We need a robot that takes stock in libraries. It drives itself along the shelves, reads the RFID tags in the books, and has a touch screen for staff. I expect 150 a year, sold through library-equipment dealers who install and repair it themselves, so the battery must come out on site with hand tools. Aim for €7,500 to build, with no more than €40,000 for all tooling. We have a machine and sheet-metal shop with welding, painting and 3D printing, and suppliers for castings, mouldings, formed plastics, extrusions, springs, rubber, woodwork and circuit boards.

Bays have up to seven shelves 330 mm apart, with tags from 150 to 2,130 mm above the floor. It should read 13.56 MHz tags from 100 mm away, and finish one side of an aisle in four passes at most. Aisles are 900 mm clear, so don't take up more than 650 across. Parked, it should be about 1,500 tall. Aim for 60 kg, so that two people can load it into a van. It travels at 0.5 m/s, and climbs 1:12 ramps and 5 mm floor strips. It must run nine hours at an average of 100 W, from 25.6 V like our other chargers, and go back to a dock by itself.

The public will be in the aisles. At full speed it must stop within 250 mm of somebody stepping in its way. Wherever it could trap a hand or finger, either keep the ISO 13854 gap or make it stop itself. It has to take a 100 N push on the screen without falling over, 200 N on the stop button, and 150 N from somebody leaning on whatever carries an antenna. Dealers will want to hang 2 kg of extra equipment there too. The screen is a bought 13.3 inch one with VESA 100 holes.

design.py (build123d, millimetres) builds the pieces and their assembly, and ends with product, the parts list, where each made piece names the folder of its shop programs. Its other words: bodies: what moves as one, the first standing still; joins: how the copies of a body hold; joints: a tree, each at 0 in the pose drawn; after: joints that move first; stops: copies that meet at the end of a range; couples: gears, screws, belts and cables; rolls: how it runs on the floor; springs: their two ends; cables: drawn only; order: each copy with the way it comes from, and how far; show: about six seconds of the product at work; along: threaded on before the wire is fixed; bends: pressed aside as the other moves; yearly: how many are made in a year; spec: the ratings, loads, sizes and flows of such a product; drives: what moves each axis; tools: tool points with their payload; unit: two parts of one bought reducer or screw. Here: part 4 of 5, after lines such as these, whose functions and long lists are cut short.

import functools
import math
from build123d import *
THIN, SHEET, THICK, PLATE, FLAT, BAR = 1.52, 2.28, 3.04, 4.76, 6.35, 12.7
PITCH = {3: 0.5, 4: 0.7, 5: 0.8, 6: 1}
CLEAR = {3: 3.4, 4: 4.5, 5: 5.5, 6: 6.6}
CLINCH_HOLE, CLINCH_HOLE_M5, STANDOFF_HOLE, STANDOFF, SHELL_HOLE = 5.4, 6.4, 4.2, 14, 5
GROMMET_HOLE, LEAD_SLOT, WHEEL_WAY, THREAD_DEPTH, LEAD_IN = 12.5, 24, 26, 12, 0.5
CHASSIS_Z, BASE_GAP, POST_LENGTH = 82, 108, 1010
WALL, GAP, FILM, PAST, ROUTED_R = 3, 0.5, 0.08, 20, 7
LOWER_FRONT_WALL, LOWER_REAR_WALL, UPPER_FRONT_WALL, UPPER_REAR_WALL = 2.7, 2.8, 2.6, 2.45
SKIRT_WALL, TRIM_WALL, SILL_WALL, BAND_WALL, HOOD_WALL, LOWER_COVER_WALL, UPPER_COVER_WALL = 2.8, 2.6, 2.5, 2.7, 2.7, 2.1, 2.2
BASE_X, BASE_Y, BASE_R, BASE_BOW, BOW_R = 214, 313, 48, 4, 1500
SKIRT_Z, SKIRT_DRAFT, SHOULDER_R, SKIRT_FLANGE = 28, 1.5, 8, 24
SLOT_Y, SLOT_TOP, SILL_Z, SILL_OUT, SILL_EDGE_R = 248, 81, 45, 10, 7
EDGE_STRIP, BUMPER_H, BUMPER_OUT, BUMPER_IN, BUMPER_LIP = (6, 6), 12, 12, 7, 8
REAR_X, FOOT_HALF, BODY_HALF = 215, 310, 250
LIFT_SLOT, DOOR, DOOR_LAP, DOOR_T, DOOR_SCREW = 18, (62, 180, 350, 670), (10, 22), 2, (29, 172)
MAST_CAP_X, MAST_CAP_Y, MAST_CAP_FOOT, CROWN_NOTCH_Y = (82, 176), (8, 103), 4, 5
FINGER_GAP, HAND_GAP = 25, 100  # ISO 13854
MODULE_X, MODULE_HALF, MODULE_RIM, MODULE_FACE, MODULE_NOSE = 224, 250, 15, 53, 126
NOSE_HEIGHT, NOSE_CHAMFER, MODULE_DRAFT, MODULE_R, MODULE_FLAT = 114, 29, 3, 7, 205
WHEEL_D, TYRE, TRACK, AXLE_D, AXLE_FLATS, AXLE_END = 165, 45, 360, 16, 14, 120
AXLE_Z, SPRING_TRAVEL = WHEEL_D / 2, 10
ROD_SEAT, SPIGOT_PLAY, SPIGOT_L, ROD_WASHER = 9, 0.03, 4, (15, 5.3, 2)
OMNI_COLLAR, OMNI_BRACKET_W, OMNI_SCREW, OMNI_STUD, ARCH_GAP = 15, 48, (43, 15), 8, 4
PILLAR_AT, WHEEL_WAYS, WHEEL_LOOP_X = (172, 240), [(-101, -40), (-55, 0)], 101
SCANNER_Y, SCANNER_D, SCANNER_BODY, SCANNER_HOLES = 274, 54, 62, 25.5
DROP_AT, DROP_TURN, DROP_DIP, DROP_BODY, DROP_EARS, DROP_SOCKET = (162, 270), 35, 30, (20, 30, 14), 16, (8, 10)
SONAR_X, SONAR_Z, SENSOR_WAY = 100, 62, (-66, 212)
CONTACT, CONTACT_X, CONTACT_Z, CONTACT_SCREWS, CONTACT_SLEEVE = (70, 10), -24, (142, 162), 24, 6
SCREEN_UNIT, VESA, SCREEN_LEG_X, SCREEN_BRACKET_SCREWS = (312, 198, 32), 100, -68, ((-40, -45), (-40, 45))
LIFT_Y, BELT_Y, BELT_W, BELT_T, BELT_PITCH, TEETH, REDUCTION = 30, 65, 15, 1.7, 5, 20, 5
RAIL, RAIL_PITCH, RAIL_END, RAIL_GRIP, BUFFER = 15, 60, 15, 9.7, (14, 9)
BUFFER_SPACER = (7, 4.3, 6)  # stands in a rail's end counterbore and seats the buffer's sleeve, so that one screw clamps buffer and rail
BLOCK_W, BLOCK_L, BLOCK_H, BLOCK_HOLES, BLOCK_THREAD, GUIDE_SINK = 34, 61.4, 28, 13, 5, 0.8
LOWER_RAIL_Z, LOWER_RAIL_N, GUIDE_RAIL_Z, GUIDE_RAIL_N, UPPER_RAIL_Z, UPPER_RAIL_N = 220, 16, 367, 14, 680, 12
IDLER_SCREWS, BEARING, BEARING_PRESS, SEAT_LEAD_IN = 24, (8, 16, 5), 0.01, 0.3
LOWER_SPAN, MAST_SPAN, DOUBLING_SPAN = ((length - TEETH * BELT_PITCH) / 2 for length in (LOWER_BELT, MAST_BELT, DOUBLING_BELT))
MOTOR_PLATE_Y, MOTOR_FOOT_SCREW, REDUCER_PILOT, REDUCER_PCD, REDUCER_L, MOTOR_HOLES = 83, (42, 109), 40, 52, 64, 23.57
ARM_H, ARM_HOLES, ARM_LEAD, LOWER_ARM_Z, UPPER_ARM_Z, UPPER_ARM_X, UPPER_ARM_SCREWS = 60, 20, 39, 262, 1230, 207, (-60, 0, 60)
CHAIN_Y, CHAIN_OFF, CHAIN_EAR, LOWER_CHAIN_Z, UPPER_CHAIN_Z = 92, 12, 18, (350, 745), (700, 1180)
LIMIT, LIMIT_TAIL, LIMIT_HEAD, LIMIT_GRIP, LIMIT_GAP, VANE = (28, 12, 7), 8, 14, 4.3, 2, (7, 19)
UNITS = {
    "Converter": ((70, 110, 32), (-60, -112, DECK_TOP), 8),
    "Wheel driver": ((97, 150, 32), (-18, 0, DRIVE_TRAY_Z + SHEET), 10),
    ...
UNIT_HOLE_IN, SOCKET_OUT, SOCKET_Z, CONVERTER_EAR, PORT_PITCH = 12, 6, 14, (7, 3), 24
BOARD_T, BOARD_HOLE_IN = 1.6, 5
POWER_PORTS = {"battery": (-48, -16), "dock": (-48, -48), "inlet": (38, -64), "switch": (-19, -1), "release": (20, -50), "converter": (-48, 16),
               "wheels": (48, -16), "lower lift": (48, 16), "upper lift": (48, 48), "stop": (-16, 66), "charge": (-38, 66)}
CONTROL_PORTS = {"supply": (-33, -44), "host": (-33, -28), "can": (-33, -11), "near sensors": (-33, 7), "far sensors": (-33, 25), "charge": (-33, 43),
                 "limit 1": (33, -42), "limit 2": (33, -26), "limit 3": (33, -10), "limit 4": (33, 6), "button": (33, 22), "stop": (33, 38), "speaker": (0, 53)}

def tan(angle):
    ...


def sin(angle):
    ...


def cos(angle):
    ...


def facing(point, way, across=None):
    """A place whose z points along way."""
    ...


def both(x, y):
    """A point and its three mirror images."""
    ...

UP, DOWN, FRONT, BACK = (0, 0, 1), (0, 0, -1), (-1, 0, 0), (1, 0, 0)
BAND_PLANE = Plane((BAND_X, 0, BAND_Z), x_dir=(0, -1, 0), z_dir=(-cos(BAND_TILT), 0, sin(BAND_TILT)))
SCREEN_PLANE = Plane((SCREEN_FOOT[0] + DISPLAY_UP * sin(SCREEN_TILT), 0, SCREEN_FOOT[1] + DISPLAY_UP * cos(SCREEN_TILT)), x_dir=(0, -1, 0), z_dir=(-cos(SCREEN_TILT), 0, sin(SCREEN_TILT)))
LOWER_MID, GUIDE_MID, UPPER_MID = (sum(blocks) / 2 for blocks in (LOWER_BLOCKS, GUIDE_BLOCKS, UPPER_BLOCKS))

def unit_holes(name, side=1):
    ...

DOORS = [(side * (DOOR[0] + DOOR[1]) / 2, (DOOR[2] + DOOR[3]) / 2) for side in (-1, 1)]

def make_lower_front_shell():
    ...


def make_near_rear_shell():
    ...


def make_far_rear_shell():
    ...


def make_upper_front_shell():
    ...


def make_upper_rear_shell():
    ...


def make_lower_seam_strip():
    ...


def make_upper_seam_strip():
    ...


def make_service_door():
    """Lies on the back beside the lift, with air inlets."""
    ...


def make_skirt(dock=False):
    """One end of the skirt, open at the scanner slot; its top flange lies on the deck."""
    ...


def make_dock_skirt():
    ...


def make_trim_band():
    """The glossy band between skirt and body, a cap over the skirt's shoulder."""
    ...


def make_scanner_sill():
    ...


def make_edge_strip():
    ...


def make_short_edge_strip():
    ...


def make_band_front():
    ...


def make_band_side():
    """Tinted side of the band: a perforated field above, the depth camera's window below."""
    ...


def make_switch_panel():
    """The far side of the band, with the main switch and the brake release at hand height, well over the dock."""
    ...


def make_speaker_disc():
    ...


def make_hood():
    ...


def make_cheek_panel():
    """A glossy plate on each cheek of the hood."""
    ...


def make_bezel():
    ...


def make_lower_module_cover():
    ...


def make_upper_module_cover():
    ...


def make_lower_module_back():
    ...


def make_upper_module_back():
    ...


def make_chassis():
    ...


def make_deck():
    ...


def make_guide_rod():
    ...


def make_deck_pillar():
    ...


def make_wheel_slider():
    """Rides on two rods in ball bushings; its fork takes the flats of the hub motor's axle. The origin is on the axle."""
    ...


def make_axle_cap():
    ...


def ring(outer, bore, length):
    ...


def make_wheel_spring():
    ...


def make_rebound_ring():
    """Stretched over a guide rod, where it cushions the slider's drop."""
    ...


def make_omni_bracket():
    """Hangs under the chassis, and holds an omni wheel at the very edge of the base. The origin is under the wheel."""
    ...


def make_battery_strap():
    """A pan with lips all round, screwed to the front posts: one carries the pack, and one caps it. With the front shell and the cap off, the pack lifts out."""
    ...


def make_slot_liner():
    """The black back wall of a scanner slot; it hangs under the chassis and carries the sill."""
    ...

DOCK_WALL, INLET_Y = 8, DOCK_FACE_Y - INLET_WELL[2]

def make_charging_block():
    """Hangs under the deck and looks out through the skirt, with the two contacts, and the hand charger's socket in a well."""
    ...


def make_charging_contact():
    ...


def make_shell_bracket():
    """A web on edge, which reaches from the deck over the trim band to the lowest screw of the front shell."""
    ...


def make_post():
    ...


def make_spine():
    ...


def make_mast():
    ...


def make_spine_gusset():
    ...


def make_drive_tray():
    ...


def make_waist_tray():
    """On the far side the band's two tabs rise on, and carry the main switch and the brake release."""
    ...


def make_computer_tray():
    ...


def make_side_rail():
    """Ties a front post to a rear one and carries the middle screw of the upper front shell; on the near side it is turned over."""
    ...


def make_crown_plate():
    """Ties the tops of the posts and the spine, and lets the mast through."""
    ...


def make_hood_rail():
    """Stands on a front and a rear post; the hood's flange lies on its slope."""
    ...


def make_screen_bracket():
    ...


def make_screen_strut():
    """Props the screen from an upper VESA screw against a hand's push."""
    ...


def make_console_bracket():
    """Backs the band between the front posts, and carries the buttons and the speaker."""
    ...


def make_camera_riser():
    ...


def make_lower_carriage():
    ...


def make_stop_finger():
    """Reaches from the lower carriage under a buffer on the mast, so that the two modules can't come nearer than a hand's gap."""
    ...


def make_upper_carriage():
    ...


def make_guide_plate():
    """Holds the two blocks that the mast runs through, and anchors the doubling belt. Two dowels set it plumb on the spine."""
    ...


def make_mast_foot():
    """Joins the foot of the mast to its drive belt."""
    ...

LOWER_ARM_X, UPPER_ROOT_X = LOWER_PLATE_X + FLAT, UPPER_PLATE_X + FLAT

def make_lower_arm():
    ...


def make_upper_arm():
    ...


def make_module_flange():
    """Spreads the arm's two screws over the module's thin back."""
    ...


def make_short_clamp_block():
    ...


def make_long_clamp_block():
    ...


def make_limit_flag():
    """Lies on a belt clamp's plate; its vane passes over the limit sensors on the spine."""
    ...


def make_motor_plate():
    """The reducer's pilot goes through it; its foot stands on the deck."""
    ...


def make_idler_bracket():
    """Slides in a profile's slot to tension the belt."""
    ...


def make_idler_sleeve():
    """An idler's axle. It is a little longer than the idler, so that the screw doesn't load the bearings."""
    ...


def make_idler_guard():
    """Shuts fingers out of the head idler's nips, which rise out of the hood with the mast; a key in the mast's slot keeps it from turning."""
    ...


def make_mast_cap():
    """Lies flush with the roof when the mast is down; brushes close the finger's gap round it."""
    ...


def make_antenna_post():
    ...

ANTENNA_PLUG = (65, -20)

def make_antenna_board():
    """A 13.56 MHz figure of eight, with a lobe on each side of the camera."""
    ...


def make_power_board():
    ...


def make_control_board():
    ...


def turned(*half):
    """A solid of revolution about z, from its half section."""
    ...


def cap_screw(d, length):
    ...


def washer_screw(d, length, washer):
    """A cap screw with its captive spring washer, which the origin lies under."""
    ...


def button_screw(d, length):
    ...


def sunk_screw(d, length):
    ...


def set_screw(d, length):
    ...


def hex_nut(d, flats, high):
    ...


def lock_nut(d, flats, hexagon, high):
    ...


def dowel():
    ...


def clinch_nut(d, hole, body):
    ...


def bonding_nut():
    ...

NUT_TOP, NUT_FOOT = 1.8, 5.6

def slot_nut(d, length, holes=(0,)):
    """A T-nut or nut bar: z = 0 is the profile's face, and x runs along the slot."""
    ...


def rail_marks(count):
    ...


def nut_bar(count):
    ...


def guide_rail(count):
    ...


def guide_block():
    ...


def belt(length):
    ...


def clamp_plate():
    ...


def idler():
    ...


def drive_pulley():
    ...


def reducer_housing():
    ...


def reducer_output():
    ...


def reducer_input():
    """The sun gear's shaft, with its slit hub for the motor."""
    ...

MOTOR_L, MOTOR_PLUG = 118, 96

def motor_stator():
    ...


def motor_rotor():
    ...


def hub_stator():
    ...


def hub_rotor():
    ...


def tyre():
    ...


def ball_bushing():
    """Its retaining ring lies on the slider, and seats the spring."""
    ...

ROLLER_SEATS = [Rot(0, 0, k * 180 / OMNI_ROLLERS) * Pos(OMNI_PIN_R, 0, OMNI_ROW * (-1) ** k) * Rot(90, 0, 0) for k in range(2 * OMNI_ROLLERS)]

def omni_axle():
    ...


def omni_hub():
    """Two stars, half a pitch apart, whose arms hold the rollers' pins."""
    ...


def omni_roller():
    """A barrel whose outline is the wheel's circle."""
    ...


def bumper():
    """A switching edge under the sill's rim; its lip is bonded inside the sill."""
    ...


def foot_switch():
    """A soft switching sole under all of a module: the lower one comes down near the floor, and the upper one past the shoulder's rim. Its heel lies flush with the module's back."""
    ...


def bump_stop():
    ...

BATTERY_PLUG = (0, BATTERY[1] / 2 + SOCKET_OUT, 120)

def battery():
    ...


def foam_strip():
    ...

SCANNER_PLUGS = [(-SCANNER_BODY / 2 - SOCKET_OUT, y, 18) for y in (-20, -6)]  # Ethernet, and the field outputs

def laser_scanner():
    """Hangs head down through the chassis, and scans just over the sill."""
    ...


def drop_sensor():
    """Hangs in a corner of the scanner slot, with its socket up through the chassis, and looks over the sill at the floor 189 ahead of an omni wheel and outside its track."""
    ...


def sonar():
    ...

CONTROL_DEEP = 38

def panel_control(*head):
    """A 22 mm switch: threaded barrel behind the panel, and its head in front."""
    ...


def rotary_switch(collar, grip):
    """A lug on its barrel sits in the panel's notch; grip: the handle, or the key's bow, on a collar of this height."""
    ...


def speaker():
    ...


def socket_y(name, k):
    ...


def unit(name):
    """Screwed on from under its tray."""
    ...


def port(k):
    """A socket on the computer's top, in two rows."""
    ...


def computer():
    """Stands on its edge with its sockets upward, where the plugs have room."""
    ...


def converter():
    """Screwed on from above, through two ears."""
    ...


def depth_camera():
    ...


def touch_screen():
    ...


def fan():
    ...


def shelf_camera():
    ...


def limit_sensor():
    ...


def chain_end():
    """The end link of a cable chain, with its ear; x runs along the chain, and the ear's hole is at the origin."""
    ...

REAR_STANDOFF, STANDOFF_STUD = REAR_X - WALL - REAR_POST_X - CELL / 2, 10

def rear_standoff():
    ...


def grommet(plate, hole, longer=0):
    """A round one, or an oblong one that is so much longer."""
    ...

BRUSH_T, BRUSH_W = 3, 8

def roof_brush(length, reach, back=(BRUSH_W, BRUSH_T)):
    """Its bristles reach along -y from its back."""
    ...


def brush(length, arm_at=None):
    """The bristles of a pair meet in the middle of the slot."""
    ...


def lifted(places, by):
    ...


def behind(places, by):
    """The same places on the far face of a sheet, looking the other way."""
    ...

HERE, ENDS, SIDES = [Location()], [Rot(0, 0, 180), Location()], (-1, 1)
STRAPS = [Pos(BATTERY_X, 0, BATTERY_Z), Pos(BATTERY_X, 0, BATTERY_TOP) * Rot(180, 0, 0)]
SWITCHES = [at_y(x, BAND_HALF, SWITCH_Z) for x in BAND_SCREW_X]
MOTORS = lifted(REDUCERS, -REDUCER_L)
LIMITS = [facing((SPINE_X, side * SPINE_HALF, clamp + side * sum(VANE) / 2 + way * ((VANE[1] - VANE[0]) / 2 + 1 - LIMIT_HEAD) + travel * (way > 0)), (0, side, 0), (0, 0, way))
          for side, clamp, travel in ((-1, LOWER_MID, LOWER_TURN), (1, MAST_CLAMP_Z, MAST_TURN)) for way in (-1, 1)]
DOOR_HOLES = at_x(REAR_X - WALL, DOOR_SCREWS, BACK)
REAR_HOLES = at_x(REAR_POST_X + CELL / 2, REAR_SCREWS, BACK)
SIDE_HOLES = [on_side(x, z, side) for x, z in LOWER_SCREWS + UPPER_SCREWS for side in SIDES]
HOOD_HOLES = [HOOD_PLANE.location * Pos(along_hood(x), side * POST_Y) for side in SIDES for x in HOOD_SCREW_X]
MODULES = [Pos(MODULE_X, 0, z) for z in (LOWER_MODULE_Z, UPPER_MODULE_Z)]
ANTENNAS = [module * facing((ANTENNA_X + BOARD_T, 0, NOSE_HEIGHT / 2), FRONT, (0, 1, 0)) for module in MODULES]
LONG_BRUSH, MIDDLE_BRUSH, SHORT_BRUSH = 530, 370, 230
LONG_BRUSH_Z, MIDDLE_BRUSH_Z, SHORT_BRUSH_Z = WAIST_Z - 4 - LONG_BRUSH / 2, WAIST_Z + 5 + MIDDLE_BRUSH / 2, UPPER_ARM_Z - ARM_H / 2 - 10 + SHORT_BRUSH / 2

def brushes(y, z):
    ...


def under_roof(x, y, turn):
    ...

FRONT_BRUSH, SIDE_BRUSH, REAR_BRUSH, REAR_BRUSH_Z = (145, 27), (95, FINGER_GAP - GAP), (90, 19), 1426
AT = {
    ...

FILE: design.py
    "Speaker disc": [BAND_PLANE.offset(BAND_WALL + FILM - WALL).location], "Bezel": [SCREEN_PLANE.offset(HOOD_WALL - WALL).location],
    "Service door": [facing((REAR_X - WALL + LOWER_REAR_WALL, y, z), BACK, (0, 1, 0)) for y, z in DOORS], "Door screw": lifted(DOOR_HOLES, LOWER_REAR_WALL + DOOR_T), "Door nut": behind(DOOR_HOLES, 0),
    "Shell screw": lifted(SIDE_HOLES[:6], LOWER_FRONT_WALL) + lifted(SIDE_HOLES[6:], UPPER_FRONT_WALL) + lifted(REAR_HOLES[:8], REAR_STANDOFF + LOWER_REAR_WALL) + lifted(REAR_HOLES[8:], REAR_STANDOFF + UPPER_REAR_WALL),
    "Hood screw": lifted(HOOD_HOLES, HOOD_WALL),
    "Long brush": brushes(-LIFT_Y, LONG_BRUSH_Z), "Middle brush": brushes(-LIFT_Y, MIDDLE_BRUSH_Z), "Short brush": brushes(LIFT_Y, SHORT_BRUSH_Z),
    "Front brush": [under_roof(MAST_CAP_X[0] - FINGER_GAP + 1, sum(MAST_CAP_Y) / 2, 90)],
    "Side brush": [under_roof(sum(MAST_CAP_X) / 2, y + side * FINGER_GAP, 90 - 90 * side) for y, side in zip(MAST_CAP_Y, SIDES)],
    "Rear brush": [Pos(REAR_X - WALL - BRUSH_T, LIFT_Y + side * (LIFT_SLOT + REAR_BRUSH[0]) / 2, REAR_BRUSH_Z) * Rot(0, 0, -90) for side in SIDES],
}


def copies(name, piece):
    return [place * piece for place in AT[name]]


if __name__ == "__main__":
    assembly = Compound(children=[
        *copies("Chassis", make_chassis()),  # Chassis
        *copies("Deck", make_deck()),  # Deck
        *copies("Guide rod", make_guide_rod()),  # Guide rod
        *copies("Deck pillar", make_deck_pillar()),  # Deck pillar
        *copies("Rebound ring", make_rebound_ring()),  # Rebound ring
        *copies("Wheel slider", make_wheel_slider()),  # Wheel slider
        *copies("Wheel spring", make_wheel_spring()),  # Wheel spring
        *copies("Axle cap", make_axle_cap()),  # Axle cap
        *copies("Battery strap", make_battery_strap()),  # Battery strap
        *copies("Omni bracket", make_omni_bracket()),  # Omni bracket
        *copies("Slot liner", make_slot_liner()),  # Slot liner
        *copies("Scanner sill", make_scanner_sill()),  # Scanner sill
        *copies("Charging block", make_charging_block()),  # Charging block
        *copies("Charging contact", make_charging_contact()),  # Charging contact
        *copies("Skirt", make_skirt()),  # Skirt
        *copies("Dock skirt", make_dock_skirt()),  # Dock skirt
        *copies("Trim band", make_trim_band()),  # Trim band
        *copies("Edge strip", make_edge_strip()),  # Edge strip
        *copies("Short edge strip", make_short_edge_strip()),  # Short edge strip
        *copies("Post", make_post()),  # Post
        *copies("Spine", make_spine()),  # Spine
        *copies("Crown plate", make_crown_plate()),  # Crown plate
        *copies("Spine gusset", make_spine_gusset()),  # Spine gusset
        *copies("Drive tray", make_drive_tray()),  # Drive tray
        *copies("Waist tray", make_waist_tray()),  # Waist tray
        *copies("Computer tray", make_computer_tray()),  # Computer tray
        *copies("Console bracket", make_console_bracket()),  # Console bracket
        *copies("Shell bracket", make_shell_bracket()),  # Shell bracket
        *copies("Side rail", make_side_rail()),  # Side rail
        *copies("Hood rail", make_hood_rail()),  # Hood rail
        *copies("Screen strut", make_screen_strut()),  # Screen strut
        *copies("Screen bracket", make_screen_bracket()),  # Screen bracket
        *copies("Power board", make_power_board()),  # Power board
        *copies("Control board", make_control_board()),  # Control board
        *copies("Camera riser", make_camera_riser()),  # Camera riser
        *copies("Lower carriage", make_lower_carriage()),  # Lower carriage
        *copies("Guide plate", make_guide_plate()),  # Guide plate
        *copies("Upper carriage", make_upper_carriage()),  # Upper carriage
        *copies("Mast foot", make_mast_foot()),  # Mast foot
        *copies("Mast", make_mast()),  # Mast
        *copies("Mast cap", make_mast_cap()),  # Mast cap
        *copies("Lower arm", make_lower_arm()),  # Lower arm
        *copies("Stop finger", make_stop_finger()),  # Stop finger
        *copies("Upper arm", make_upper_arm()),  # Upper arm
        *copies("Motor plate", make_motor_plate()),  # Motor plate
        *copies("Idler bracket", make_idler_bracket()),  # Idler bracket
        *copies("Idler sleeve", make_idler_sleeve()),  # Idler sleeve
        *copies("Idler guard", make_idler_guard()),  # Idler guard
        *copies("Limit flag", make_limit_flag()),  # Limit flag
        *copies("Short clamp block", make_short_clamp_block()),  # Short clamp block
        *copies("Long clamp block", make_long_clamp_block()),  # Long clamp block
        *copies("Lower module back", make_lower_module_back()),  # Lower module back
        *copies("Upper module back", make_upper_module_back()),  # Upper module back
        *copies("Lower module cover", make_lower_module_cover()),  # Lower module cover
        *copies("Upper module cover", make_upper_module_cover()),  # Upper module cover
        *copies("Module flange", make_module_flange()),  # Module flange
        *copies("Antenna post", make_antenna_post()),  # Antenna post
        *copies("Antenna board", make_antenna_board()),  # Antenna board
        *copies("Lower front shell", make_lower_front_shell()),  # Lower front shell
        *copies("Near rear shell", make_near_rear_shell()),  # Near rear shell
        *copies("Far rear shell", make_far_rear_shell()),  # Far rear shell
        *copies("Upper front shell", make_upper_front_shell()),  # Upper front shell
        *copies("Upper rear shell", make_upper_rear_shell()),  # Upper rear shell
        *copies("Band front", make_band_front()),  # Band front
        *copies("Hood", make_hood()),  # Hood
        *copies("Band side", make_band_side()),  # Band side
        *copies("Speaker disc", make_speaker_disc()),  # Speaker disc
        *copies("Bezel", make_bezel()),  # Bezel
        *copies("Service door", make_service_door()),  # Service door
        *copies("Switch panel", make_switch_panel()),  # Switch panel
        *copies("Lower seam strip", make_lower_seam_strip()),  # Lower seam strip
        *copies("Upper seam strip", make_upper_seam_strip()),  # Upper seam strip
        *copies("Cheek panel", make_cheek_panel()),  # Cheek panel
        *copies("Omni axle", omni_axle()),  # Omni axle
        *copies("Omni hub", omni_hub()),  # Omni hub
        *copies("Omni roller", omni_roller()),  # Omni roller
        *copies("Omni nut", lock_nut(8, 13, 6.8, 9.2)),  # Omni nut
        *copies("Omni screw", button_screw(5, 10)),  # Omni screw
        *copies("Slider bush", ball_bushing()),  # Slider bush
        *copies("Rod washer", ring(*ROD_WASHER)),  # Rod washer
        *copies("Rod screw", button_screw(5, 20)),  # Rod screw
        *copies("Pillar screw", button_screw(5, 12)),  # Pillar screw
        *copies("Bump stop", bump_stop()),  # Bump stop
        *copies("Axle screw", cap_screw(5, 20)),  # Axle screw
        *copies("Hub stator", hub_stator()),  # Hub stator
        *copies("Hub rotor", hub_rotor()),  # Hub rotor
        *copies("Tyre", tyre()),  # Tyre
        *copies("Battery", battery()),  # Battery
        *copies("Strap screw", button_screw(5, 12)),  # Strap screw
        *copies("Foam strip", foam_strip()),  # Foam strip
        *copies("Clinch nut M5", clinch_nut(5, CLINCH_HOLE_M5, 8.7)),  # Clinch nut M5
        *copies("Deck grommet", grommet(PLATE, WHEEL_WAY)),  # Deck grommet
        *copies("Bumper", bumper()),  # Bumper
        *copies("Laser scanner", laser_scanner()),  # Laser scanner
        *copies("Scanner screw", button_screw(3, 10)),  # Scanner screw
        *copies("Drop sensor", drop_sensor()),  # Drop sensor
        *copies("Drop sensor screw", button_screw(3, 8)),  # Drop sensor screw
        *copies("Ultrasonic sensor", sonar()),  # Ultrasonic sensor
        *copies("Sensor nut", hex_nut(16, 21, 4)),  # Sensor nut
        *copies("Liner screw", button_screw(4, 8)),  # Liner screw
        *copies("Sill screw", button_screw(4, 8)),  # Sill screw
        *copies("Contact screw", sunk_screw(3, 20)),  # Contact screw
        *copies("Contact sleeve", ring(CONTACT_SLEEVE, 3.2, DOCK_WALL)),  # Contact sleeve
        *copies("Contact washer", ring(7, 3.2, 0.5)),  # Contact washer
        *copies("Contact nut", lock_nut(3, 5.5, 2.4, 4)),  # Contact nut
        *copies("Block insert", turned((2, 0), (2.5, 0), (2.5, -8), (2, -8))),  # Block insert
        *copies("Charging block screw", button_screw(4, 12)),  # Charging block screw
        *copies("Charge socket", panel_control((14, 0), (14, 3), (8, 3), (8, -10), (0, -10))),  # Charge socket
        *copies("Main switch", rotary_switch(5, (28, 8, 14))),  # Main switch
        *copies("Release switch", rotary_switch(6, (16, 2, 13))),  # Release switch
        *copies("Panel nut", hex_nut(22, 26, 4)),  # Panel nut
        *copies("Skirt screw", button_screw(4, 10)),  # Skirt screw
        *copies("Post screw", button_screw(5, 16)),  # Post screw
        *copies("Frame screw", button_screw(5, 8)),  # Frame screw
        *copies("Tray screw", button_screw(5, 12)),  # Tray screw
        *copies("T-nut M5", slot_nut(5, 11)),  # T-nut M5
        *copies("T-nut M4", slot_nut(4, 11)),  # T-nut M4
        *copies("T-nut M3", slot_nut(3, 11)),  # T-nut M3
        *copies("Gusset screw", button_screw(5, 10)),  # Gusset screw
        *copies("Foot screw", button_screw(5, 12)),  # Foot screw
        *copies("Bracket screw", button_screw(4, 8)),  # Bracket screw
        *copies("Clinch nut", clinch_nut(4, CLINCH_HOLE, 7.9)),  # Clinch nut
        *copies("Rear standoff", rear_standoff()),  # Rear standoff
        *copies("Touch screen", touch_screen()),  # Touch screen
        *copies("Screen screw", button_screw(4, 8)),  # Screen screw
        *copies("Strut screw", button_screw(4, 10)),  # Strut screw
        *copies("Fan", fan()),  # Fan
        *copies("Fan screw", button_screw(4, 30)),  # Fan screw
        *copies("Converter", converter()),  # Converter
        *copies("Wheel driver", unit("Wheel driver")),  # Wheel driver
        *copies("Lift driver", unit("Lift driver")),  # Lift driver
        *copies("Safety relay", unit("Safety relay")),  # Safety relay
        *copies("Computer", computer()),  # Computer
        *copies("RFID reader", unit("RFID reader")),  # RFID reader
        *copies("Router", unit("Router")),  # Router
        *copies("Unit screw", button_screw(4, 10)),  # Unit screw
        *copies("Board standoff", ring(STANDOFF_HOLE, 3, STANDOFF)),  # Board standoff
        *copies("Board screw", button_screw(3, 8)),  # Board screw
        *copies("Depth camera", depth_camera()),  # Depth camera
        *copies("Riser screw", cap_screw(4, 45)),  # Riser screw
        *copies("Speaker", speaker()),  # Speaker
        *copies("Stop button", panel_control((14, 0), (14, 4), (9, 5), (9, 10), (16, 12), (16, 17), (12, 20), (0, 21))),  # Stop button
        *copies("Power button", panel_control((15, 0), (15, 1.5), (12, 3), (9, 3), (9, 2), (0, 2))),  # Power button
        *copies("Lower rail", guide_rail(LOWER_RAIL_N)),  # Lower rail
        *copies("Mast rail", guide_rail(GUIDE_RAIL_N)),  # Mast rail
        *copies("Upper rail", guide_rail(UPPER_RAIL_N)),  # Upper rail
        *copies("Lower nut bar", nut_bar(LOWER_RAIL_N)),  # Lower nut bar
        *copies("Mast nut bar", nut_bar(GUIDE_RAIL_N)),  # Mast nut bar
        *copies("Upper nut bar", nut_bar(UPPER_RAIL_N)),  # Upper nut bar
        *copies("Rail screw", cap_screw(4, 16)),  # Rail screw
        *copies("Buffer spacer", ring(*BUFFER_SPACER)),  # Buffer spacer
        *copies("Rail buffer", ring(BUFFER[0], CLEAR[4], BUFFER[1])),  # Rail buffer
        *copies("Buffer screw", button_screw(4, 30)),  # Buffer screw
        *copies("Stop screw", button_screw(4, 20)),  # Stop screw
        *copies("Dowel", dowel()),  # Dowel
        *copies("Lower block", guide_block()),  # Lower block
        *copies("Mast block", guide_block()),  # Mast block
        *copies("Upper block", guide_block()),  # Upper block
        *copies("Carriage screw", washer_screw(4, 12, 1.2)),  # Carriage screw
        *copies("Guide screw", sunk_screw(4, 10)),  # Guide screw
        *copies("Plate screw", button_screw(5, 12)),  # Plate screw
        *copies("Arm screw", sunk_screw(5, 16)),  # Arm screw
        *copies("Reducer housing", reducer_housing()),  # Reducer housing
        *copies("Reducer output", reducer_output()),  # Reducer output
        *copies("Reducer input", reducer_input()),  # Reducer input
        *copies("Hub screw", cap_screw(3, 10)),  # Hub screw
        *copies("Lift stator", motor_stator()),  # Lift stator
        *copies("Lift rotor", motor_rotor()),  # Lift rotor
        *copies("Reducer screw", cap_screw(5, 12)),  # Reducer screw
        *copies("Motor screw", cap_screw(4, 12)),  # Motor screw
        *copies("Idler", idler()),  # Idler
        *copies("Guard screw", cap_screw(4, 50)),  # Guard screw
        *copies("Drive pulley", drive_pulley()),  # Drive pulley
        *copies("Pulley screw", set_screw(4, 5)),  # Pulley screw
        *copies("Bearing inner ring", ring(10.6, BEARING[0], BEARING[2])),  # Bearing inner ring
        *copies("Bearing outer ring", ring(BEARING[1], 10.7, BEARING[2])),  # Bearing outer ring
        *copies("Idler washer", ring(10, 5.3, 1)),  # Idler washer
        *copies("Idler screw", cap_screw(5, 35)),  # Idler screw
        *copies("Lower belt", belt(LOWER_SPAN)),  # Lower belt
        *copies("Mast belt", belt(MAST_SPAN)),  # Mast belt
        *copies("Doubling belt", belt(DOUBLING_SPAN)),  # Doubling belt
        *copies("Clamp plate", clamp_plate()),  # Clamp plate
        *copies("Flag screw", cap_screw(4, 40)),  # Flag screw
        *copies("Flag nut", hex_nut(4, 7, 3.2)),  # Flag nut
        *copies("Short clamp screw", cap_screw(4, 35)),  # Short clamp screw
        *copies("Long clamp screw", cap_screw(4, 55)),  # Long clamp screw
        *copies("Limit sensor", limit_sensor()),  # Limit sensor
        *copies("Limit screw", button_screw(3, 10)),  # Limit screw
        *copies("Chain end", chain_end()),  # Chain end
        *copies("Chain screw", button_screw(4, 8)),  # Chain screw
        *copies("Module screw", button_screw(5, 16)),  # Module screw
        *copies("Flange screw", button_screw(4, 6)),  # Flange screw
        *copies("Shelf camera", shelf_camera()),  # Shelf camera
        *copies("Antenna screw", button_screw(4, 12)),  # Antenna screw
        *copies("Camera screw", button_screw(3, 8)),  # Camera screw
        *copies("Cover screw", button_screw(4, 8)),  # Cover screw
        *copies("Band screw", button_screw(4, 8)),  # Band screw
        *copies("Shell screw", button_screw(4, 10)),  # Shell screw
        *copies("Door screw", button_screw(4, 10)),  # Door screw
        *copies("Door nut", bonding_nut()),  # Door nut
        *copies("Hood screw", button_screw(4, 8)),  # Hood screw
        *copies("Chassis grommet", grommet(PLATE, GROMMET_HOLE)),  # Chassis grommet
        *copies("Module grommet", grommet(THIN, GROMMET_HOLE, LEAD_SLOT - GROMMET_HOLE)),  # Module grommet
        *copies("Foot switch", foot_switch()),  # Foot switch
        *copies("Long brush", brush(LONG_BRUSH, LOWER_ARM_Z - LONG_BRUSH_Z)),  # Long brush
        *copies("Middle brush", brush(MIDDLE_BRUSH)),  # Middle brush
        *copies("Short brush", brush(SHORT_BRUSH, UPPER_ARM_Z - SHORT_BRUSH_Z)),  # Short brush
        *copies("Front brush", roof_brush(*FRONT_BRUSH)),  # Front brush
        *copies("Side brush", roof_brush(*SIDE_BRUSH)),  # Side brush
        *copies("Rear brush", roof_brush(*REAR_BRUSH, (BRUSH_T, BRUSH_W))),  # Rear brush
    ])


# ---------------------------------------------------------------- the product


def n(name, *numbers):
    """Copies of a piece by their numbers, or all of them."""
    return [f"{name}-{k}" for k in numbers or range(1, len(AT[name]) + 1)]


def run(name, first, last):
    return n(name, *range(first, last + 1))


def place_of(copy):
    name, _, number = copy.rpartition("-")
    return AT[name][int(number) - 1]


def axis_of(copy):
    return [round(v, 6) + 0 for v in Plane(place_of(copy)).z_dir]


def put(names, way=UP, travel=60):
    return {"put": [names] if isinstance(names, str) else names, "from": list(way), "travel": travel}


def put_by(names, *path):
    return {"put": [names] if isinstance(names, str) else names, "path": [list(move) for move in path]}


def fit(names, travel=20, sign=1):
    """Steps that bring each copy in along its own axis, as screws and pressed parts go."""
    ways = {}
    for copy in names:
        ways.setdefault(tuple(sign * v + 0 for v in axis_of(copy)), []).append(copy)
    return [put(group, way, travel) for way, group in ways.items()]


def group(name, steps, way=UP, travel=300, path=None):
    return [{"group": name, "steps": steps}, put_by("@" + name, *path) if path else put("@" + name, way, travel)]


def thread(d, start, end, male=False, pitch=None):
    return {"male": male, "d": d, "pitch": pitch or PITCH[d], "from": list(start), "to": list(end)}


def nut_threads(d, marks):
    return [thread(d, (x, 0, -NUT_TOP), (x, 0, -NUT_FOOT)) for x in marks]


def unit_threads(name):
    x, y, _ = UNITS[name][1]
    return [thread(4, (a - x, b - y, 0), (a - x, b - y, 9)) for a, b in unit_holes(name)]


def bought(name, finish, grams, threads=None, **more):
    return {"bought": name, "finish": finish, "grams": grams, **({"threads": threads} if threads else {}), **more}


OMNI = "double omni wheel 100 x 25, 50 kg, with two ball bearings on an M8 stub axle"
HUB_MOTOR = "hub servo motor 6.5 in, 24 V 150 W, 5 N m, with 4 N m spring brake, Hall sensors and 4096-count encoder"
REDUCER, LIFT_MOTOR = "planetary reducer 60 mm, 5:1", "brushless servo motor 57 mm, 24 V 60 W, 0.64 N m at 900 rpm, with 2 N m spring brake and multi-turn absolute encoder"
LOWER_GUIDE, MAST_GUIDE, UPPER_GUIDE = (f"linear guide HGH15CA, rail {count * RAIL_PITCH + 2 * RAIL_END} long" for count in (LOWER_RAIL_N, GUIDE_RAIL_N, UPPER_RAIL_N))
PANEL_THREAD = [thread(22, (0, 0, 0), (0, 0, -18), male=True, pitch=1)]
BLOCK_THREADS = [thread(4, (x, y, BLOCK_H), (x, y, BLOCK_H - BLOCK_THREAD)) for x, y in both(BLOCK_HOLES, BLOCK_HOLES)]
REDUCER_THREADS = [*[thread(5, (x, y, 0), (x, y, -10)) for x, y in both(REDUCER_PCD / 2 * cos(45), REDUCER_PCD / 2 * sin(45))],
                   *[thread(4, (x, y, -REDUCER_L), (x, y, 10 - REDUCER_L)) for x, y in both(MOTOR_HOLES, MOTOR_HOLES)]]
WHEELS, LIFTS, IDLER_NAMES = ("front", "rear"), ("lower", "upper"), ("lower idler", "mast idler", "foot idler", "head idler")
DEGREES_PER_MM = 360 / (TEETH * BELT_PITCH)
LIFT_NEWTONS = 0.64 * REDUCTION * 0.95 * 2000 * math.pi / (TEETH * BELT_PITCH)

# Clinch nuts in the order of their places, by the sheet that each is pressed into
CLINCHED = [*n("Shell bracket"), *["Drive tray-1"] * 2, *["Waist tray-1"] * 2, *["Computer tray-1"] * 2, *n("Side rail"), *["Crown plate-1"] * 2, *["Waist tray-1"] * 4, *["Computer tray-1"] * 4,
            *["Hood rail-1"] * 2, *["Hood rail-2"] * 2, *["Screen bracket-1"] * 2, *n("Screen strut"), *["Crown plate-1"] * 2, *["Slot liner-1"] * 2, *["Slot liner-2"] * 2,
            *["Lower module back-1"] * 4, *["Upper module back-1"] * 4, *["Deck-1"] * 6]
CLINCH_NUTS = n("Clinch nut") + n("Clinch nut M5")


def clinched(sheet):
    return [nut for nut, host in zip(CLINCH_NUTS, CLINCHED) if host == sheet]


def with_nuts(sheet):
    return [put(sheet), *fit(clinched(sheet), 4)]


def pair(k):
    return 2 * k - 1, 2 * k


def rollers(k):
    count = len(ROLLER_SEATS)
    return run("Omni roller", count * (k - 1) + 1, count * k)


def omni_steps(k):
    out = axis_of(f"Omni hub-{k}")
    return group(f"omni wheel {k}", [put(f"Omni bracket-{k}"), put([f"Omni axle-{k}", f"Omni hub-{k}", *rollers(k)], out, 20), *fit([f"Omni nut-{k}"], 12)], DOWN, 90)


def idler_axle(k):
    """What stands still of an idler, and what holds it."""
    return [f"Idler bracket-{k}", f"Idler sleeve-{k}", f"Idler washer-{k}", f"Idler screw-{k}", *n("Bearing inner ring", *pair(k)), *run("Plate screw", 2 * k + 2, 2 * k + 3), *run("T-nut M5", 2 * k + 22, 2 * k + 23)]


def module(k):
    lift = LIFTS[k - 1].title()
    return [f"{lift} module back-1", f"{lift} module cover-1", *clinched(f"{lift} module back-1"), f"Module grommet-{k}", f"Module flange-{k}", *n("Module screw", *pair(k)), *run("Flange screw", 4 * k - 3, 4 * k),
            *n("Antenna post", *pair(k)), f"Antenna board-{k}", f"Shelf camera-{k}", *n("Antenna screw", *pair(k), *pair(k + 2)), *n("Camera screw", *pair(k)), *run("Cover screw", 4 * k - 3, 4 * k), f"Foot switch-{k}"]


def wheel_steps(k):
    return group(f"{WHEELS[k - 1]} wheel unit", [
        put(f"Wheel slider-{k}"), put(n("Slider bush", *pair(k))), put(f"Bump stop-{k}"),
        put([f"Hub stator-{k}", f"Hub rotor-{k}", f"Tyre-{k}"], DOWN, 40), put(f"Axle cap-{k}", DOWN, 10), *fit(n("Axle screw", *pair(k)), 25)], UP, 140)


def idler_steps(k):
    way = axis_of(f"Idler-{k}")
    rings = [[f"Bearing inner ring-{j}", f"Bearing outer ring-{j}"] for j in pair(k)]
    return [put(f"Idler bracket-{k}", way, 30), *fit(run("Plate screw", 2 * k + 2, 2 * k + 3)),
            *group(IDLER_NAMES[k - 1], [put(f"Idler-{k}"), put(rings[0], [-v for v in way], 10), put(rings[1], way, 10), put(f"Idler sleeve-{k}", [-v for v in way], 25)], way, 30),
            put(f"Idler washer-{k}", way, 10), *fit([f"Idler screw-{k}"], 40)]


def drive_steps(k):
    way = axis_of(f"Reducer housing-{k}")
    back = [-v for v in way]
    return [*group(f"{LIFTS[k - 1]} drive", [
        put(f"Motor plate-{k}"), put([f"Reducer housing-{k}", f"Reducer output-{k}", f"Reducer input-{k}"], back, 45), *fit(run("Reducer screw", 4 * k - 3, 4 * k)),
        put([f"Lift stator-{k}", f"Lift rotor-{k}"], back, 30), *fit(run("Motor screw", 4 * k - 3, 4 * k)), *fit([f"Hub screw-{k}"], 45), put(f"Drive pulley-{k}", way, 35), *fit([f"Pulley screw-{k}"], 8)], BACK, 50),
        *fit(n("Foot screw", *pair(k)))]


def belt_steps(belt_copy, side, blocks, plates, screws, travel=60):
    return [put(blocks, (0, side, 0)), {"put": [belt_copy], "in_place": "threaded"}, put(plates, (0, side, 0)), *fit(screws, travel)]


def flag(k):
    """A drive belt's clamp, with its vane."""
    return [f"Short clamp block-{k}", f"Clamp plate-{k}", f"Limit flag-{k}", *n("Flag screw", *pair(k)), *n("Flag nut", *pair(k))]


def drive_belt_steps(belt_copy, k):
    return [*belt_steps(belt_copy, SIDES[k - 1], f"Short clamp block-{k}", f"Clamp plate-{k}", n("Flag screw", *pair(k)), 43), put(f"Limit flag-{k}", FRONT, 6), *fit(n("Flag nut", *pair(k)), 6)]


def module_steps(k):
    lift = LIFTS[k - 1].title()
    return [*group(f"{LIFTS[k - 1]} module", [
        *with_nuts(f"{lift} module back-1"), *fit([f"Module grommet-{k}"]), *fit([f"Module flange-{k}"]), *fit(run("Flange screw", 4 * k - 3, 4 * k)), *fit(n("Antenna post", *pair(k))), *fit(n("Antenna screw", *pair(k))),
        *group(f"{LIFTS[k - 1]} antenna", [put(f"Antenna board-{k}"), *fit([f"Shelf camera-{k}"], 25), *fit(n("Camera screw", *pair(k)))], BACK, 30), *fit(n("Antenna screw", *pair(k + 2)))], BACK, 40),
        *fit(n("Module screw", *pair(k))), put(f"{lift} module cover-1", BACK, 130), *fit(run("Cover screw", 4 * k - 3, 4 * k)), put(f"Foot switch-{k}", DOWN, 36)]


REAR_HALVES, SEAM_STRIPS = ("Near rear shell-1", "Far rear shell-1"), n("Lower seam strip") + n("Upper seam strip")


def stuck_on(k):
    """What is bonded inside a half of the lower back."""
    return [f"Long brush-{k}", *run("Door nut", 4 * k - 3, 4 * k)]


def slot_steps(k):
    return [*group(f"scanner slot {k}", [
        *with_nuts(f"Slot liner-{k}"), *fit(n("Ultrasonic sensor", *pair(k)), 25), *fit(n("Sensor nut", *pair(k))), put(f"Scanner sill-{k}", (0, SIDES[k - 1], 0), 40), *fit(n("Sill screw", *pair(k))),
        put(f"Bumper-{k}", DOWN, 15)], DOWN, 70),
        *fit(n("Liner screw", *pair(k)))]


def socket(name, k, side=1):
    (long, _, _), (x, y, z), _ = UNITS[name]
    return x - long / 2 - SOCKET_OUT, side * y + socket_y(name, k), z + SOCKET_Z


def out_of(name, k, side=1, lane=-104):
    """From a unit's socket into the lane between the front posts."""
    if name == "Computer":
        x, y, z = AT[name][0].position + Vector(port(k))
        return [(x, y, z), *[(at, y, z + 60 + 10 * (k % 2)) for at in (x, lane)]]
    _, y, z = point = socket(name, k, side)
    return [point, (lane, y, z)]


def into(name, k, side=1, lane=-104):
    return out_of(name, k, side, lane)[::-1]

def above(board, port, rise, pin=0, row=0):
    """From a board's connector straight up; pin, row: how far off its middle a single core sits, in x and y."""
    x, y, z = (AT[board][0] * Pos(pin, row) * Pos(*{"Power board": POWER_PORTS, "Control board": CONTROL_PORTS}[board][port], BOARD_T)).position
    return [(x, y, z), (x, y, z + rise)]


def from_control(port, lane=-104):
    start, (_, y, z) = above("Control board", port, 32)
    return [start, (start[0], y, z), (lane, y, z)]


def rear_of(copy, deep, more):
    return [tuple((place_of(copy) * Pos(0, 0, -far)).position) for far in (deep, deep + more)]


def lead(d, colour, corners, body="frame", last=None):
    """A cable through these corners, each rounded to over three diameters; its last points may lie on another body."""
    corners = [Vector(c) for c in corners]
    ways = [(b - a).normalized() for a, b in zip(corners, corners[1:])]
    points = [(corners[0], ways[0])]
    for corner, a, b in zip(corners[1:], ways, ways[1:]):
        reach = 3.3 * d * tan(a.get_angle(b) / 2)
        points += [(corner - a * reach, a), (corner + b * reach, b)]
    points.append((corners[-1], ways[-1]))
    bodies = [body] * (len(points) - 3) + [last or body] * 3 if len(points) > 2 else [body] * 2
    return {"d": d, "finish": f"{colour} rubber", "through": [[on, [round(v, 2) for v in p], [round(v, 4) for v in w]] for on, (p, w) in zip(bodies, points)]}


def chain_point(k, along, side=0, off=0):
    return tuple((AT["Chain end"][k - 1] * Pos(along - CHAIN_EAR, side, CHAIN_OFF + off)).position)


def chain(k):
    return {"d": 12, "finish": "black plastic", "through": [["frame", list(chain_point(k, -8)), list(DOWN)], [f"{LIFTS[k - 1]} carriage", list(chain_point(k + 2, -8)), list(UP)]]}


def chain_plug(k, up):
    x, y, z = chain_point(k, up)
    return x - 9, y, z


def module_leads(k):
    """From the moving end of the chain along the arm into the module: coaxial lead to the antenna, USB to the camera, and a pair to the sole.

    The upper ones cross behind their carriage below its top, so that they pass the mast's cap as the arm does."""
    y, z = (-LIFT_Y, LOWER_ARM_Z + ARM_LEAD) if k == 1 else (LIFT_Y, UPPER_ARM_Z + ARM_LEAD)
    inside, leads = MODULE_X + 26, []
    plugs = [(ANTENNAS[k - 1] * target).position for target in (Pos(*ANTENNA_PLUG, BOARD_T), Pos(0, 0, BOARD_T + 18))]
    ends = [[(inside, plug.Y, plug.Z), tuple(plug)] for plug in plugs]
    ends.append([tuple((MODULES[k - 1] * Pos(8, -MODULE_FLAT - 5, up)).position) for up in (100, WALL + GAP)])
    for d, shift, end in zip((3, 4, 3), (4, 0, -4), ends):
        start, rear = chain_point(k + 2, 8, 1.5 * shift), UPPER_ROOT_X + 10 + shift
        if k == 1:
            way = [(*start[:2], start[2] + 45), (145, y + shift, start[2] + 45), (145, y + shift, z)]
        else:
            way = [(*start[:2], UPPER_MID + 15), (rear, start[1], UPPER_MID + 45), (rear, 64, UPPER_MID + 85), (rear, 64, z), (rear, y + shift, z)]
        leads.append(lead(d, "black", [start, *way, (inside, y + shift, z), *end], f"{LIFTS[k - 1]} carriage"))
    return leads


def up_from_base(end, shift):
    """Through a window in the deck, into the lane."""
    x = SENSOR_WAY[0] + shift
    return [(x, end * 235, 165), (x, end * 235, 290), (x, end * 160, 340), (-112, end * 60 + shift, 390)]


def up_to_relay(k):
    return [(-112, socket("Safety relay", k)[1], 690), *into("Safety relay", k, lane=-112)]


def sensor_leads(end, port, edge):
    """One RS-485 line for each end of the base, from sensor to sensor and on to the control board; and the bumper's pair to the safety relay. Both rise through a grommet in the chassis."""
    def from_drop(side, shift, z):
        return [(side * DROP_AT[0] + shift, end * DROP_AT[1], level) for level in (CHASSIS_Z + DROP_SOCKET[1], z)]

    def from_sonar(at, back):
        return [(at, end * (SLOT_Y - far), SONAR_Z) for far in (17, back)]

    x, y, under, low, high = SENSOR_WAY[0], end * SENSOR_WAY[1], SKIRT_Z + BUMPER_LIP / 2, 110, 128
    lip = end * (BASE_Y + SILL_OUT - BUMPER_IN - abs(x) * tan(BASE_BOW) - 0.5)
    return [lead(3, "grey", [*from_sonar(SONAR_X, 46), *from_sonar(-SONAR_X - 2, 46)[::-1]]),
            lead(3, "grey", [*from_sonar(2 - SONAR_X, SLOT_Y - SENSOR_WAY[1]), (x - 2, y, SONAR_Z), (x - 2, y, low), (x - 2, end * 188, low), (110, end * 188, low), *from_drop(1, -2, low)[::-1]]),
            lead(3, "grey", [*from_drop(1, 2, high), (110, end * 226, high), (-110, end * 226, high), *from_drop(-1, 2, high)[::-1]]),
            lead(3, "grey", [*from_drop(-1, -2, 145), (-120, end * 235, 145), *up_from_base(end, -2), *from_control(port, -112)[::-1]]),
            lead(3, "yellow", [(x + 2, lip, under), (x + 2, y, under), (x + 2, y, 140), *up_from_base(end, 2), *up_to_relay(edge)])]


def limit_lead(k):
    """From a sensor's tail along the spine to the waist."""
    x, y, z = (LIMITS[k - 1] * Pos(-LIMIT_TAIL, 0, LIMIT[2] / 2)).position
    port = above("Control board", f"limit {k}", 44 + 7 * k)
    return lead(3, "grey", [(x, y, z), (x, y, port[1][2]), (x - 35, y, port[1][2]), *port[::-1]])


def wheel_leads(side, first):
    """Phases and brake in one lead, Hall sensors and encoder in another: through a grommet that passes their plugs, then in a slack loop to the sprung axle."""
    leads = []
    for k, (d, shift) in enumerate(((6, -2), (4, 4))):
        x, (way_x, way_y), y = side * (WHEEL_LOOP_X + shift), WHEEL_WAYS[side > 0], shift - 0.6
        loop = [(x, -side * 55, 164), (x, -side * 55, 123), (x, y, 123), (x, y, AXLE_Z), (side * AXLE_END, y, AXLE_Z)]
        leads.append(lead(d, "black", [*out_of("Wheel driver", first + k), (-104, way_y + 30 * side, 420), *[(way_x + side * shift, way_y, z) for z in (260, 164)], *loop], last=f"{WHEELS[side > 0]} slider"))
    return leads


def scanner_leads(end, port, field):
    """Ethernet to the router, and the field outputs to the safety relay."""
    (x, y, z), (_, beside, _) = (tuple((AT["Laser scanner"][end > 0] * Pos(*plug)).position) for plug in SCANNER_PLUGS)
    out, nearer = x - end * 75, x - end * 55
    return [lead(5, "blue", [(x, y, z), (out, y, z), (out, y, 300), (-40, end * 170, 400), (-108, 100, 420) if end < 0 else (-108, 110, 420), (-108, 110, 900), *into("Router", port, lane=-108)]),
            lead(4, "yellow", [(x, beside, z), (nearer, beside, z), (nearer, beside, 310), (-50, end * 165, 410), (-112, 120, 425), *up_to_relay(field)])]


def from_switch(k, across, up, y):
    """From the back of a switch in the band to the lane between the front posts, at this y."""
    x, back, z = (SWITCHES[k] * Pos(up, across, -CONTROL_DEEP)).position
    return [(x, back, z), (x, y, z), (-85, y, z), (-104 - up, y, 750)]


def motor_lead(side):
    x, y, z = (MOTORS[side > 0] * Pos(0, 34, -MOTOR_PLUG)).position
    _, port_y, _ = socket("Lift driver", 1, side)
    return lead(6, "orange", [(x, y, z), (x, y, 360), (-104, port_y, 385), *into("Lift driver", 1, side)])


LOW_LANE = -124
PACK = STRAPS[0].position + Vector(BATTERY_PLUG)

product = {
    "name": "Library RFID inventory robot",
    "yearly": 150,
    # Screws in the running gear, the lifts and the modules are set with medium-strength threadlocker
    "pieces": {
        "Chassis": {"folder": "chassis", "material": "mild steel S235", "finish": "black paint"},
        "Deck": {"folder": "deck", "material": "aluminium 5052-H32", "finish": "aluminium"},
        "Guide rod": {"folder": "guide_rod", "material": "hardened shaft steel", "finish": "steel"},
        "Deck pillar": {"folder": "deck_pillar", "material": "aluminium 6061-T6", "finish": "aluminium"},
        "Rebound ring": {"folder": "rebound_ring", "material": "rubber NBR", "finish": "black rubber"},
        "Wheel slider": {"folder": "wheel_slider", "material": "aluminium 6061-T6", "finish": "aluminium"},
        "Wheel spring": {"folder": "wheel_spring", "material": "spring steel", "finish": "steel"},
        "Axle cap": {"folder": "axle_cap", "material": "mild steel S235", "finish": "zinc steel"},
        "Battery strap": {"folder": "battery_strap", "material": "steel DC01", "finish": "zinc steel"},
        "Omni bracket": {"folder": "omni_bracket", "material": "mild steel S235", "finish": "zinc steel"},
        "Slot liner": {"folder": "slot_liner", "material": "aluminium 5052-H32", "finish": "black paint"},
        "Scanner sill": {"folder": "scanner_sill", "material": "ABS", "finish": "white plastic"},
        "Charging block": {"folder": "charging_block", "material": "PETG", "finish": "black plastic"},
        "Charging contact": {"folder": "charging_contact", "material": "copper", "finish": "nickel"},
        "Skirt": {"folder": "skirt", "material": "ABS", "finish": "white plastic"},
        "Dock skirt": {"folder": "dock_skirt", "material": "ABS", "finish": "white plastic"},
        "Trim band": {"folder": "trim_band", "material": "PETG", "finish": "#2b1030 plastic"},
        "Edge strip": {"folder": "edge_strip", "material": "rubber EPDM", "finish": "black rubber"},
        "Post": {"folder": "post", "material": "aluminium 6063-T6", "finish": "aluminium"},
        "Spine": {"folder": "spine", "material": "aluminium 6063-T6", "finish": "aluminium"},
        "Crown plate": {"folder": "crown_plate", "material": "aluminium 5052-H32", "finish": "aluminium"},
        "Spine gusset": {"folder": "spine_gusset", "material": "aluminium 5052-H32", "finish": "aluminium"},
        "Drive tray": {"folder": "drive_tray", "material": "aluminium 5052-H32", "finish": "aluminium"},
        "Waist tray": {"folder": "waist_tray", "material": "aluminium 5052-H32", "finish": "aluminium"},
        "Computer tray": {"folder": "computer_tray", "material": "aluminium 5052-H32", "finish": "aluminium"},
        "Console bracket": {"folder": "console_bracket", "material": "aluminium 5052-H32", "finish": "aluminium"},
        "Shell bracket": {"folder": "shell_bracket", "material": "aluminium 5052-H32", "finish": "aluminium"},
        "Side rail": {"folder": "side_rail", "material": "aluminium 5052-H32", "finish": "aluminium"},
        "Hood rail": {"folder": "hood_rail", "material": "aluminium 5052-H32", "finish": "aluminium"},
        "Screen strut": {"folder": "screen_strut", "material": "steel DC01", "finish": "zinc steel"},
        "Screen bracket": {"folder": "screen_bracket", "material": "steel DC01", "finish": "zinc steel"},
        "Power board": {"folder": "power_board", "material": "FR4", "finish": "green"},
        "Control board": {"folder": "control_board", "material": "FR4", "finish": "green"},
        "Camera riser": {"folder": "camera_riser", "material": "PETG", "finish": "black plastic"},
        "Lower carriage": {"folder": "lower_carriage", "material": "aluminium 6061-T6", "finish": "aluminium"},
        "Guide plate": {"folder": "guide_plate", "material": "aluminium 6061-T6", "finish": "aluminium"},
        "Upper carriage": {"folder": "upper_carriage", "material": "aluminium 6061-T6", "finish": "aluminium"},
        "Mast foot": {"folder": "mast_foot", "material": "aluminium 6061-T6", "finish": "aluminium"},
        "Mast": {"folder": "mast", "material": "aluminium 6063-T6", "finish": "aluminium"},
        "Mast cap": {"folder": "mast_cap", "material": "PETG", "finish": "#1d2026 plastic"},
        "Lower arm": {"folder": "lower_arm", "material": "aluminium 6061-T6", "finish": "aluminium"},
        "Upper arm": {"folder": "upper_arm", "material": "aluminium 6061-T6", "finish": "aluminium"},
        "Motor plate": {"folder": "motor_plate", "material": "mild steel S235", "finish": "zinc steel"},
        "Idler bracket": {"folder": "idler_bracket", "material": "mild steel S235", "finish": "zinc steel"},
        "Idler sleeve": {"folder": "idler_sleeve", "material": "steel C45", "finish": "blackened steel"},
        "Idler guard": {"folder": "idler_guard", "material": "PETG", "finish": "black plastic"},
        "Limit flag": {"folder": "limit_flag", "material": "steel DC01", "finish": "zinc steel"},
        "Short clamp block": {"folder": "short_clamp_block", "material": "aluminium 6061-T6", "finish": "aluminium"},
        "Long clamp block": {"folder": "long_clamp_block", "material": "aluminium 6061-T6", "finish": "aluminium"},
        "Lower module back": {"folder": "lower_module_back", "material": "aluminium 5052-H32", "finish": "white paint"},
        "Upper module back": {"folder": "upper_module_back", "material": "aluminium 5052-H32", "finish": "white paint"},
        "Lower module cover": {"folder": "lower_module_cover", "material": "ABS", "finish": "white plastic"},
        "Upper module cover": {"folder": "upper_module_cover", "material": "ABS", "finish": "white plastic"},
        "Module flange": {"folder": "module_flange", "material": "aluminium 5052-H32", "finish": "aluminium"},
        "Antenna post": {"folder": "antenna_post", "material": "acetal (POM)", "finish": "white plastic"},
        "Antenna board": {"folder": "antenna_board", "material": "FR4", "finish": "green"},
        "Lower front shell": {"folder": "lower_front_shell", "material": "ABS", "finish": "white plastic"},
        "Near rear shell": {"folder": "near_rear_shell", "material": "ABS", "finish": "white plastic"},
        "Far rear shell": {"folder": "far_rear_shell", "material": "ABS", "finish": "white plastic"},
        "Upper front shell": {"folder": "upper_front_shell", "material": "ABS", "finish": "white plastic"},
        "Upper rear shell": {"folder": "upper_rear_shell", "material": "ABS", "finish": "white plastic"},
        "Band front": {"folder": "band_front", "material": "PC", "finish": "#1c1a20 plastic"},
        "Hood": {"folder": "hood", "material": "ABS", "finish": "#1d2026 plastic"},
        "Band side": {"folder": "band_side", "material": "acrylic", "finish": "#262636 plastic"},
        "Speaker disc": {"folder": "speaker_disc", "material": "acrylic", "finish": "#222226 plastic"},
        "Bezel": {"folder": "bezel", "material": "acrylic", "finish": "black plastic"},
        "Service door": {"folder": "service_door", "material": "ABS", "finish": "white plastic"},
        "Stop finger": {"folder": "stop_finger", "material": "aluminium 6061-T6", "finish": "aluminium"},
        "Short edge strip": {"folder": "short_edge_strip", "material": "rubber EPDM", "finish": "black rubber"},
        "Switch panel": {"folder": "switch_panel", "material": "acrylic", "finish": "#262636 plastic"},
        "Lower seam strip": {"folder": "lower_seam_strip", "material": "ABS", "finish": "white plastic"},
        "Upper seam strip": {"folder": "upper_seam_strip", "material": "ABS", "finish": "white plastic"},
        "Cheek panel": {"folder": "cheek_panel", "material": "acrylic", "finish": "#39414f plastic"},
        "Omni axle": bought(OMNI, "zinc steel", 45, [thread(OMNI_STUD, (0, 0, -OMNI_COLLAR), (0, 0, -OMNI_COLLAR - 16), male=True, pitch=1.25)]),
        "Omni hub": bought(OMNI, "aluminium", 200),
        "Omni roller": bought(OMNI, "grey rubber", 5),
        "Omni nut": {"bought": "ISO7040 M8"},
        "Omni screw": {"bought": "ISO7380 M5x10"},
        "Slider bush": bought("double-wide linear ball bushing 1/2 x 7/8 x 2 3/8 in, sealed, with retaining ring", "steel", 80),
        "Rod washer": bought("heavy washer M5, 15 x 2, DIN 7349", "zinc steel", 2.4),
        "Rod screw": {"bought": "ISO7380 M5x20"},
        "Pillar screw": {"bought": "ISO7380 M5x12"},
        "Bump stop": bought("rubber buffer 20 x 30 with M6 stud", "black rubber", 18, [thread(6, (0, 0, 0), (0, 0, -10), male=True)]),
        "Axle screw": {"bought": "ISO4762 M5x20"},
        "Hub stator": bought(HUB_MOTOR, "steel", 1800),
        "Hub rotor": bought(HUB_MOTOR, "aluminium", 1100),
        "Tyre": bought(HUB_MOTOR, "black rubber", 400, material="rubber"),
        "Battery": bought("LiFePO4 battery pack 25.6 V 40 Ah in a steel case, with fuse, and a BMS that counts the charge and switches the pack off over CAN", "#2458b8 paint", 9500),
        "Strap screw": {"bought": "ISO7380 M5x12"},
        "Foam strip": bought("self-adhesive EPDM foam strip 25 x 6", "black rubber", 8, material="foam"),
        "Clinch nut M5": {"bought": "CLINCH M5"},
        "Deck grommet": bought("rubber grommet for a 26 hole in 5 mm plate", "black rubber", 3, material="rubber"),
        "Bumper": bought("switching edge 19 x 12, made to shape, trips within 1 and gives 10, with 8k2 end resistor", "black rubber", 100, material="rubber"),
        "Laser scanner": bought("2D laser scanner 270 deg 10 m, 12 V 3 W, Ethernet, with a protective field on two switching outputs, 70 ms", "black plastic", 150, [thread(3, (k * SCANNER_HOLES, k * SCANNER_HOLES, 0), (k * SCANNER_HOLES, k * SCANNER_HOLES, 8)) for k in SIDES]),
        "Scanner screw": {"bought": "ISO7380 M3x10"},
        "Drop sensor": bought("optical drop sensor with a slanted beam, 300 range, 12 V 0.3 W, RS-485", "light grey plastic", 20),
        "Drop sensor screw": {"bought": "ISO7380 M3x8"},
        "Ultrasonic sensor": bought("ultrasonic sensor M16x1, 12 V 0.3 W, RS-485", "black plastic", 12, [thread(16, (0, 0, 0), (0, 0, -16), male=True, pitch=1)]),
        "Sensor nut": bought("panel nut M16x1", "nickel", 5, [thread(16, (0, 0, 0), (0, 0, 4), pitch=1)]),
        "Liner screw": {"bought": "ISO7380 M4x8"},
        "Sill screw": {"bought": "ISO7380 M4x8", "finish": "zinc steel"},
        "Contact screw": {"bought": "ISO10642 M3x20"},
        "Contact sleeve": bought("brass spacer 6 x 3.2 x 8", "brass", 1.4),
        "Contact washer": {"bought": "ISO7089 M3"},
        "Contact nut": {"bought": "ISO10511 M3"},
        "Block insert": {"bought": "INSERT M4x8"},
        "Charging block screw": {"bought": "ISO7380 M4x12"},
        "Charge socket": bought("keyed two-pole charging socket 22 mm, 32 V 5 A", "black plastic", 25, PANEL_THREAD),
        "Main switch": bought("rotary battery switch 22 mm, 32 V 40 A", "black plastic", 50, PANEL_THREAD),
        "Release switch": bought("key switch 22 mm, three positions, stays at the left and springs back from the right, 32 V 3 A, 2 NO and 2 NC, key comes out in the middle only", "nickel", 45, PANEL_THREAD),
        "Panel nut": bought("panel nut M22x1", "nickel", 6, [thread(22, (0, 0, 0), (0, 0, 4), pitch=1)]),
        "Skirt screw": {"bought": "ISO7380 M4x10"},
        "Post screw": {"bought": "ISO7380 M5x16"},
        "Frame screw": {"bought": "ISO7380 M5x8"},
        "Tray screw": {"bought": "ISO7380 M5x12"},
        "T-nut M5": bought("sprung T-nut M5 for a 6 mm slot", "zinc steel", 2, nut_threads(5, [0])),
        "T-nut M4": bought("sprung T-nut M4 for a 6 mm slot", "zinc steel", 2, nut_threads(4, [0])),
        "T-nut M3": bought("sprung T-nut M3 for a 6 mm slot", "zinc steel", 2, nut_threads(3, [0])),
        "Gusset screw": {"bought": "ISO7380 M5x10"},
        "Foot screw": {"bought": "ISO7380 M5x12"},
        "Bracket screw": {"bought": "ISO7380 M4x8"},
        "Clinch nut": {"bought": "CLINCH M4"},
        "Rear standoff": bought("hexagon standoff M4x30, male and female", "aluminium", 5, [thread(4, (0, 0, 0), (0, 0, -STANDOFF_STUD), male=True), thread(4, (0, 0, REAR_STANDOFF), (0, 0, REAR_STANDOFF - 10))]),
        "Touch screen": bought("open-frame touch monitor 13.3 in, 12 V 9 W, VESA 100", "#39465c plastic", 1300, [thread(4, (x, y, 0), (x, y, 9)) for x, y in both(VESA / 2, VESA / 2)]),
        "Screen screw": {"bought": "ISO7380 M4x8"},
        "Strut screw": {"bought": "ISO7380 M4x10"},
        "Fan": bought("fan 80 mm 12 V 1.5 W", "black plastic", 80),
        "Fan screw": {"bought": "ISO7380 M4x30"},
        "Converter": bought("DC-DC converter 24 V to 24, 19 and 12 V, 150 W, fused outputs", "aluminium", 350),
        "Wheel driver": bought("dual hub servo driver 24 V 2 x 15 A with brake outputs, a supply input that releases the brakes, and safe torque off, CAN", "black paint", 430, unit_threads("Wheel driver")),
        "Lift driver": bought("servo driver 24 V 10 A with brake output, a supply input that releases the brake, quick stop and safe torque off, CAN", "black paint", 260, unit_threads("Lift driver")),
        "Safety relay": bought("configurable two-channel safety relay 24 V, 10 ms, for a stop button, a key, four switching edges and two scanners, with feedback loop, manual reset, and instant and delayed outputs", "yellow plastic", 320, unit_threads("Safety relay")),
        "Computer": bought("mini PC 19 V 25 W, 8 GB, 256 GB", "#3a3d42 paint", 650, unit_threads("Computer")),
        "RFID reader": bought("RFID reader 13.56 MHz, two ports, 12 V 15 W, Ethernet", "aluminium", 480, unit_threads("RFID reader")),
        "Router": bought("Wi-Fi router and switch 12 V 5 W, passive PoE", "#3a3d42 paint", 200, unit_threads("Router")),
        "Unit screw": {"bought": "ISO7380 M4x10"},
        "Board standoff": {"bought": "STANDOFF M3x14"},
        "Board screw": {"bought": "ISO7380 M3x8"},
        "Depth camera": bought("stereo depth camera, USB 3, 5 V 2 W", "aluminium", 80, [thread(4, (x, -19, -15), (x, -19, -5)) for x in (-22, 22)]),
        "Riser screw": {"bought": "ISO4762 M4x45"},
        "Speaker": bought("loudspeaker 66 mm, 4 ohm 5 W", "black plastic", 90),
        "Stop button": bought("emergency stop button 22 mm, 2 NC, twist release", "#b01820 plastic", 45, PANEL_THREAD),
        "Power button": bought("start and reset push button 22 mm, 2 NO, lit", "stainless steel", 30, PANEL_THREAD),
        "Lower rail": bought(LOWER_GUIDE, "steel", 1430),
        "Mast rail": bought(MAST_GUIDE, "steel", 1260),
        "Upper rail": bought(UPPER_GUIDE, "steel", 1090),
        "Lower nut bar": bought("T-slot nut bar M4, pitch 60, 990 long", "zinc steel", 250, nut_threads(4, rail_marks(LOWER_RAIL_N))),
        "Mast nut bar": bought("T-slot nut bar M4, pitch 60, 870 long", "zinc steel", 220, nut_threads(4, rail_marks(GUIDE_RAIL_N))),
        "Upper nut bar": bought("T-slot nut bar M4, pitch 60, 750 long", "zinc steel", 190, nut_threads(4, rail_marks(UPPER_RAIL_N))),
        "Rail screw": {"bought": "ISO4762 M4x16"},
        "Buffer spacer": bought("steel spacer 7 x 4.3 x 6", "zinc steel", 1.1),
        "Rail buffer": bought("rubber buffer 14 x 9 with a steel sleeve", "black rubber", 3),
        "Buffer screw": {"bought": "ISO7380 M4x30"},
        "Stop screw": {"bought": "ISO7380 M4x20"},
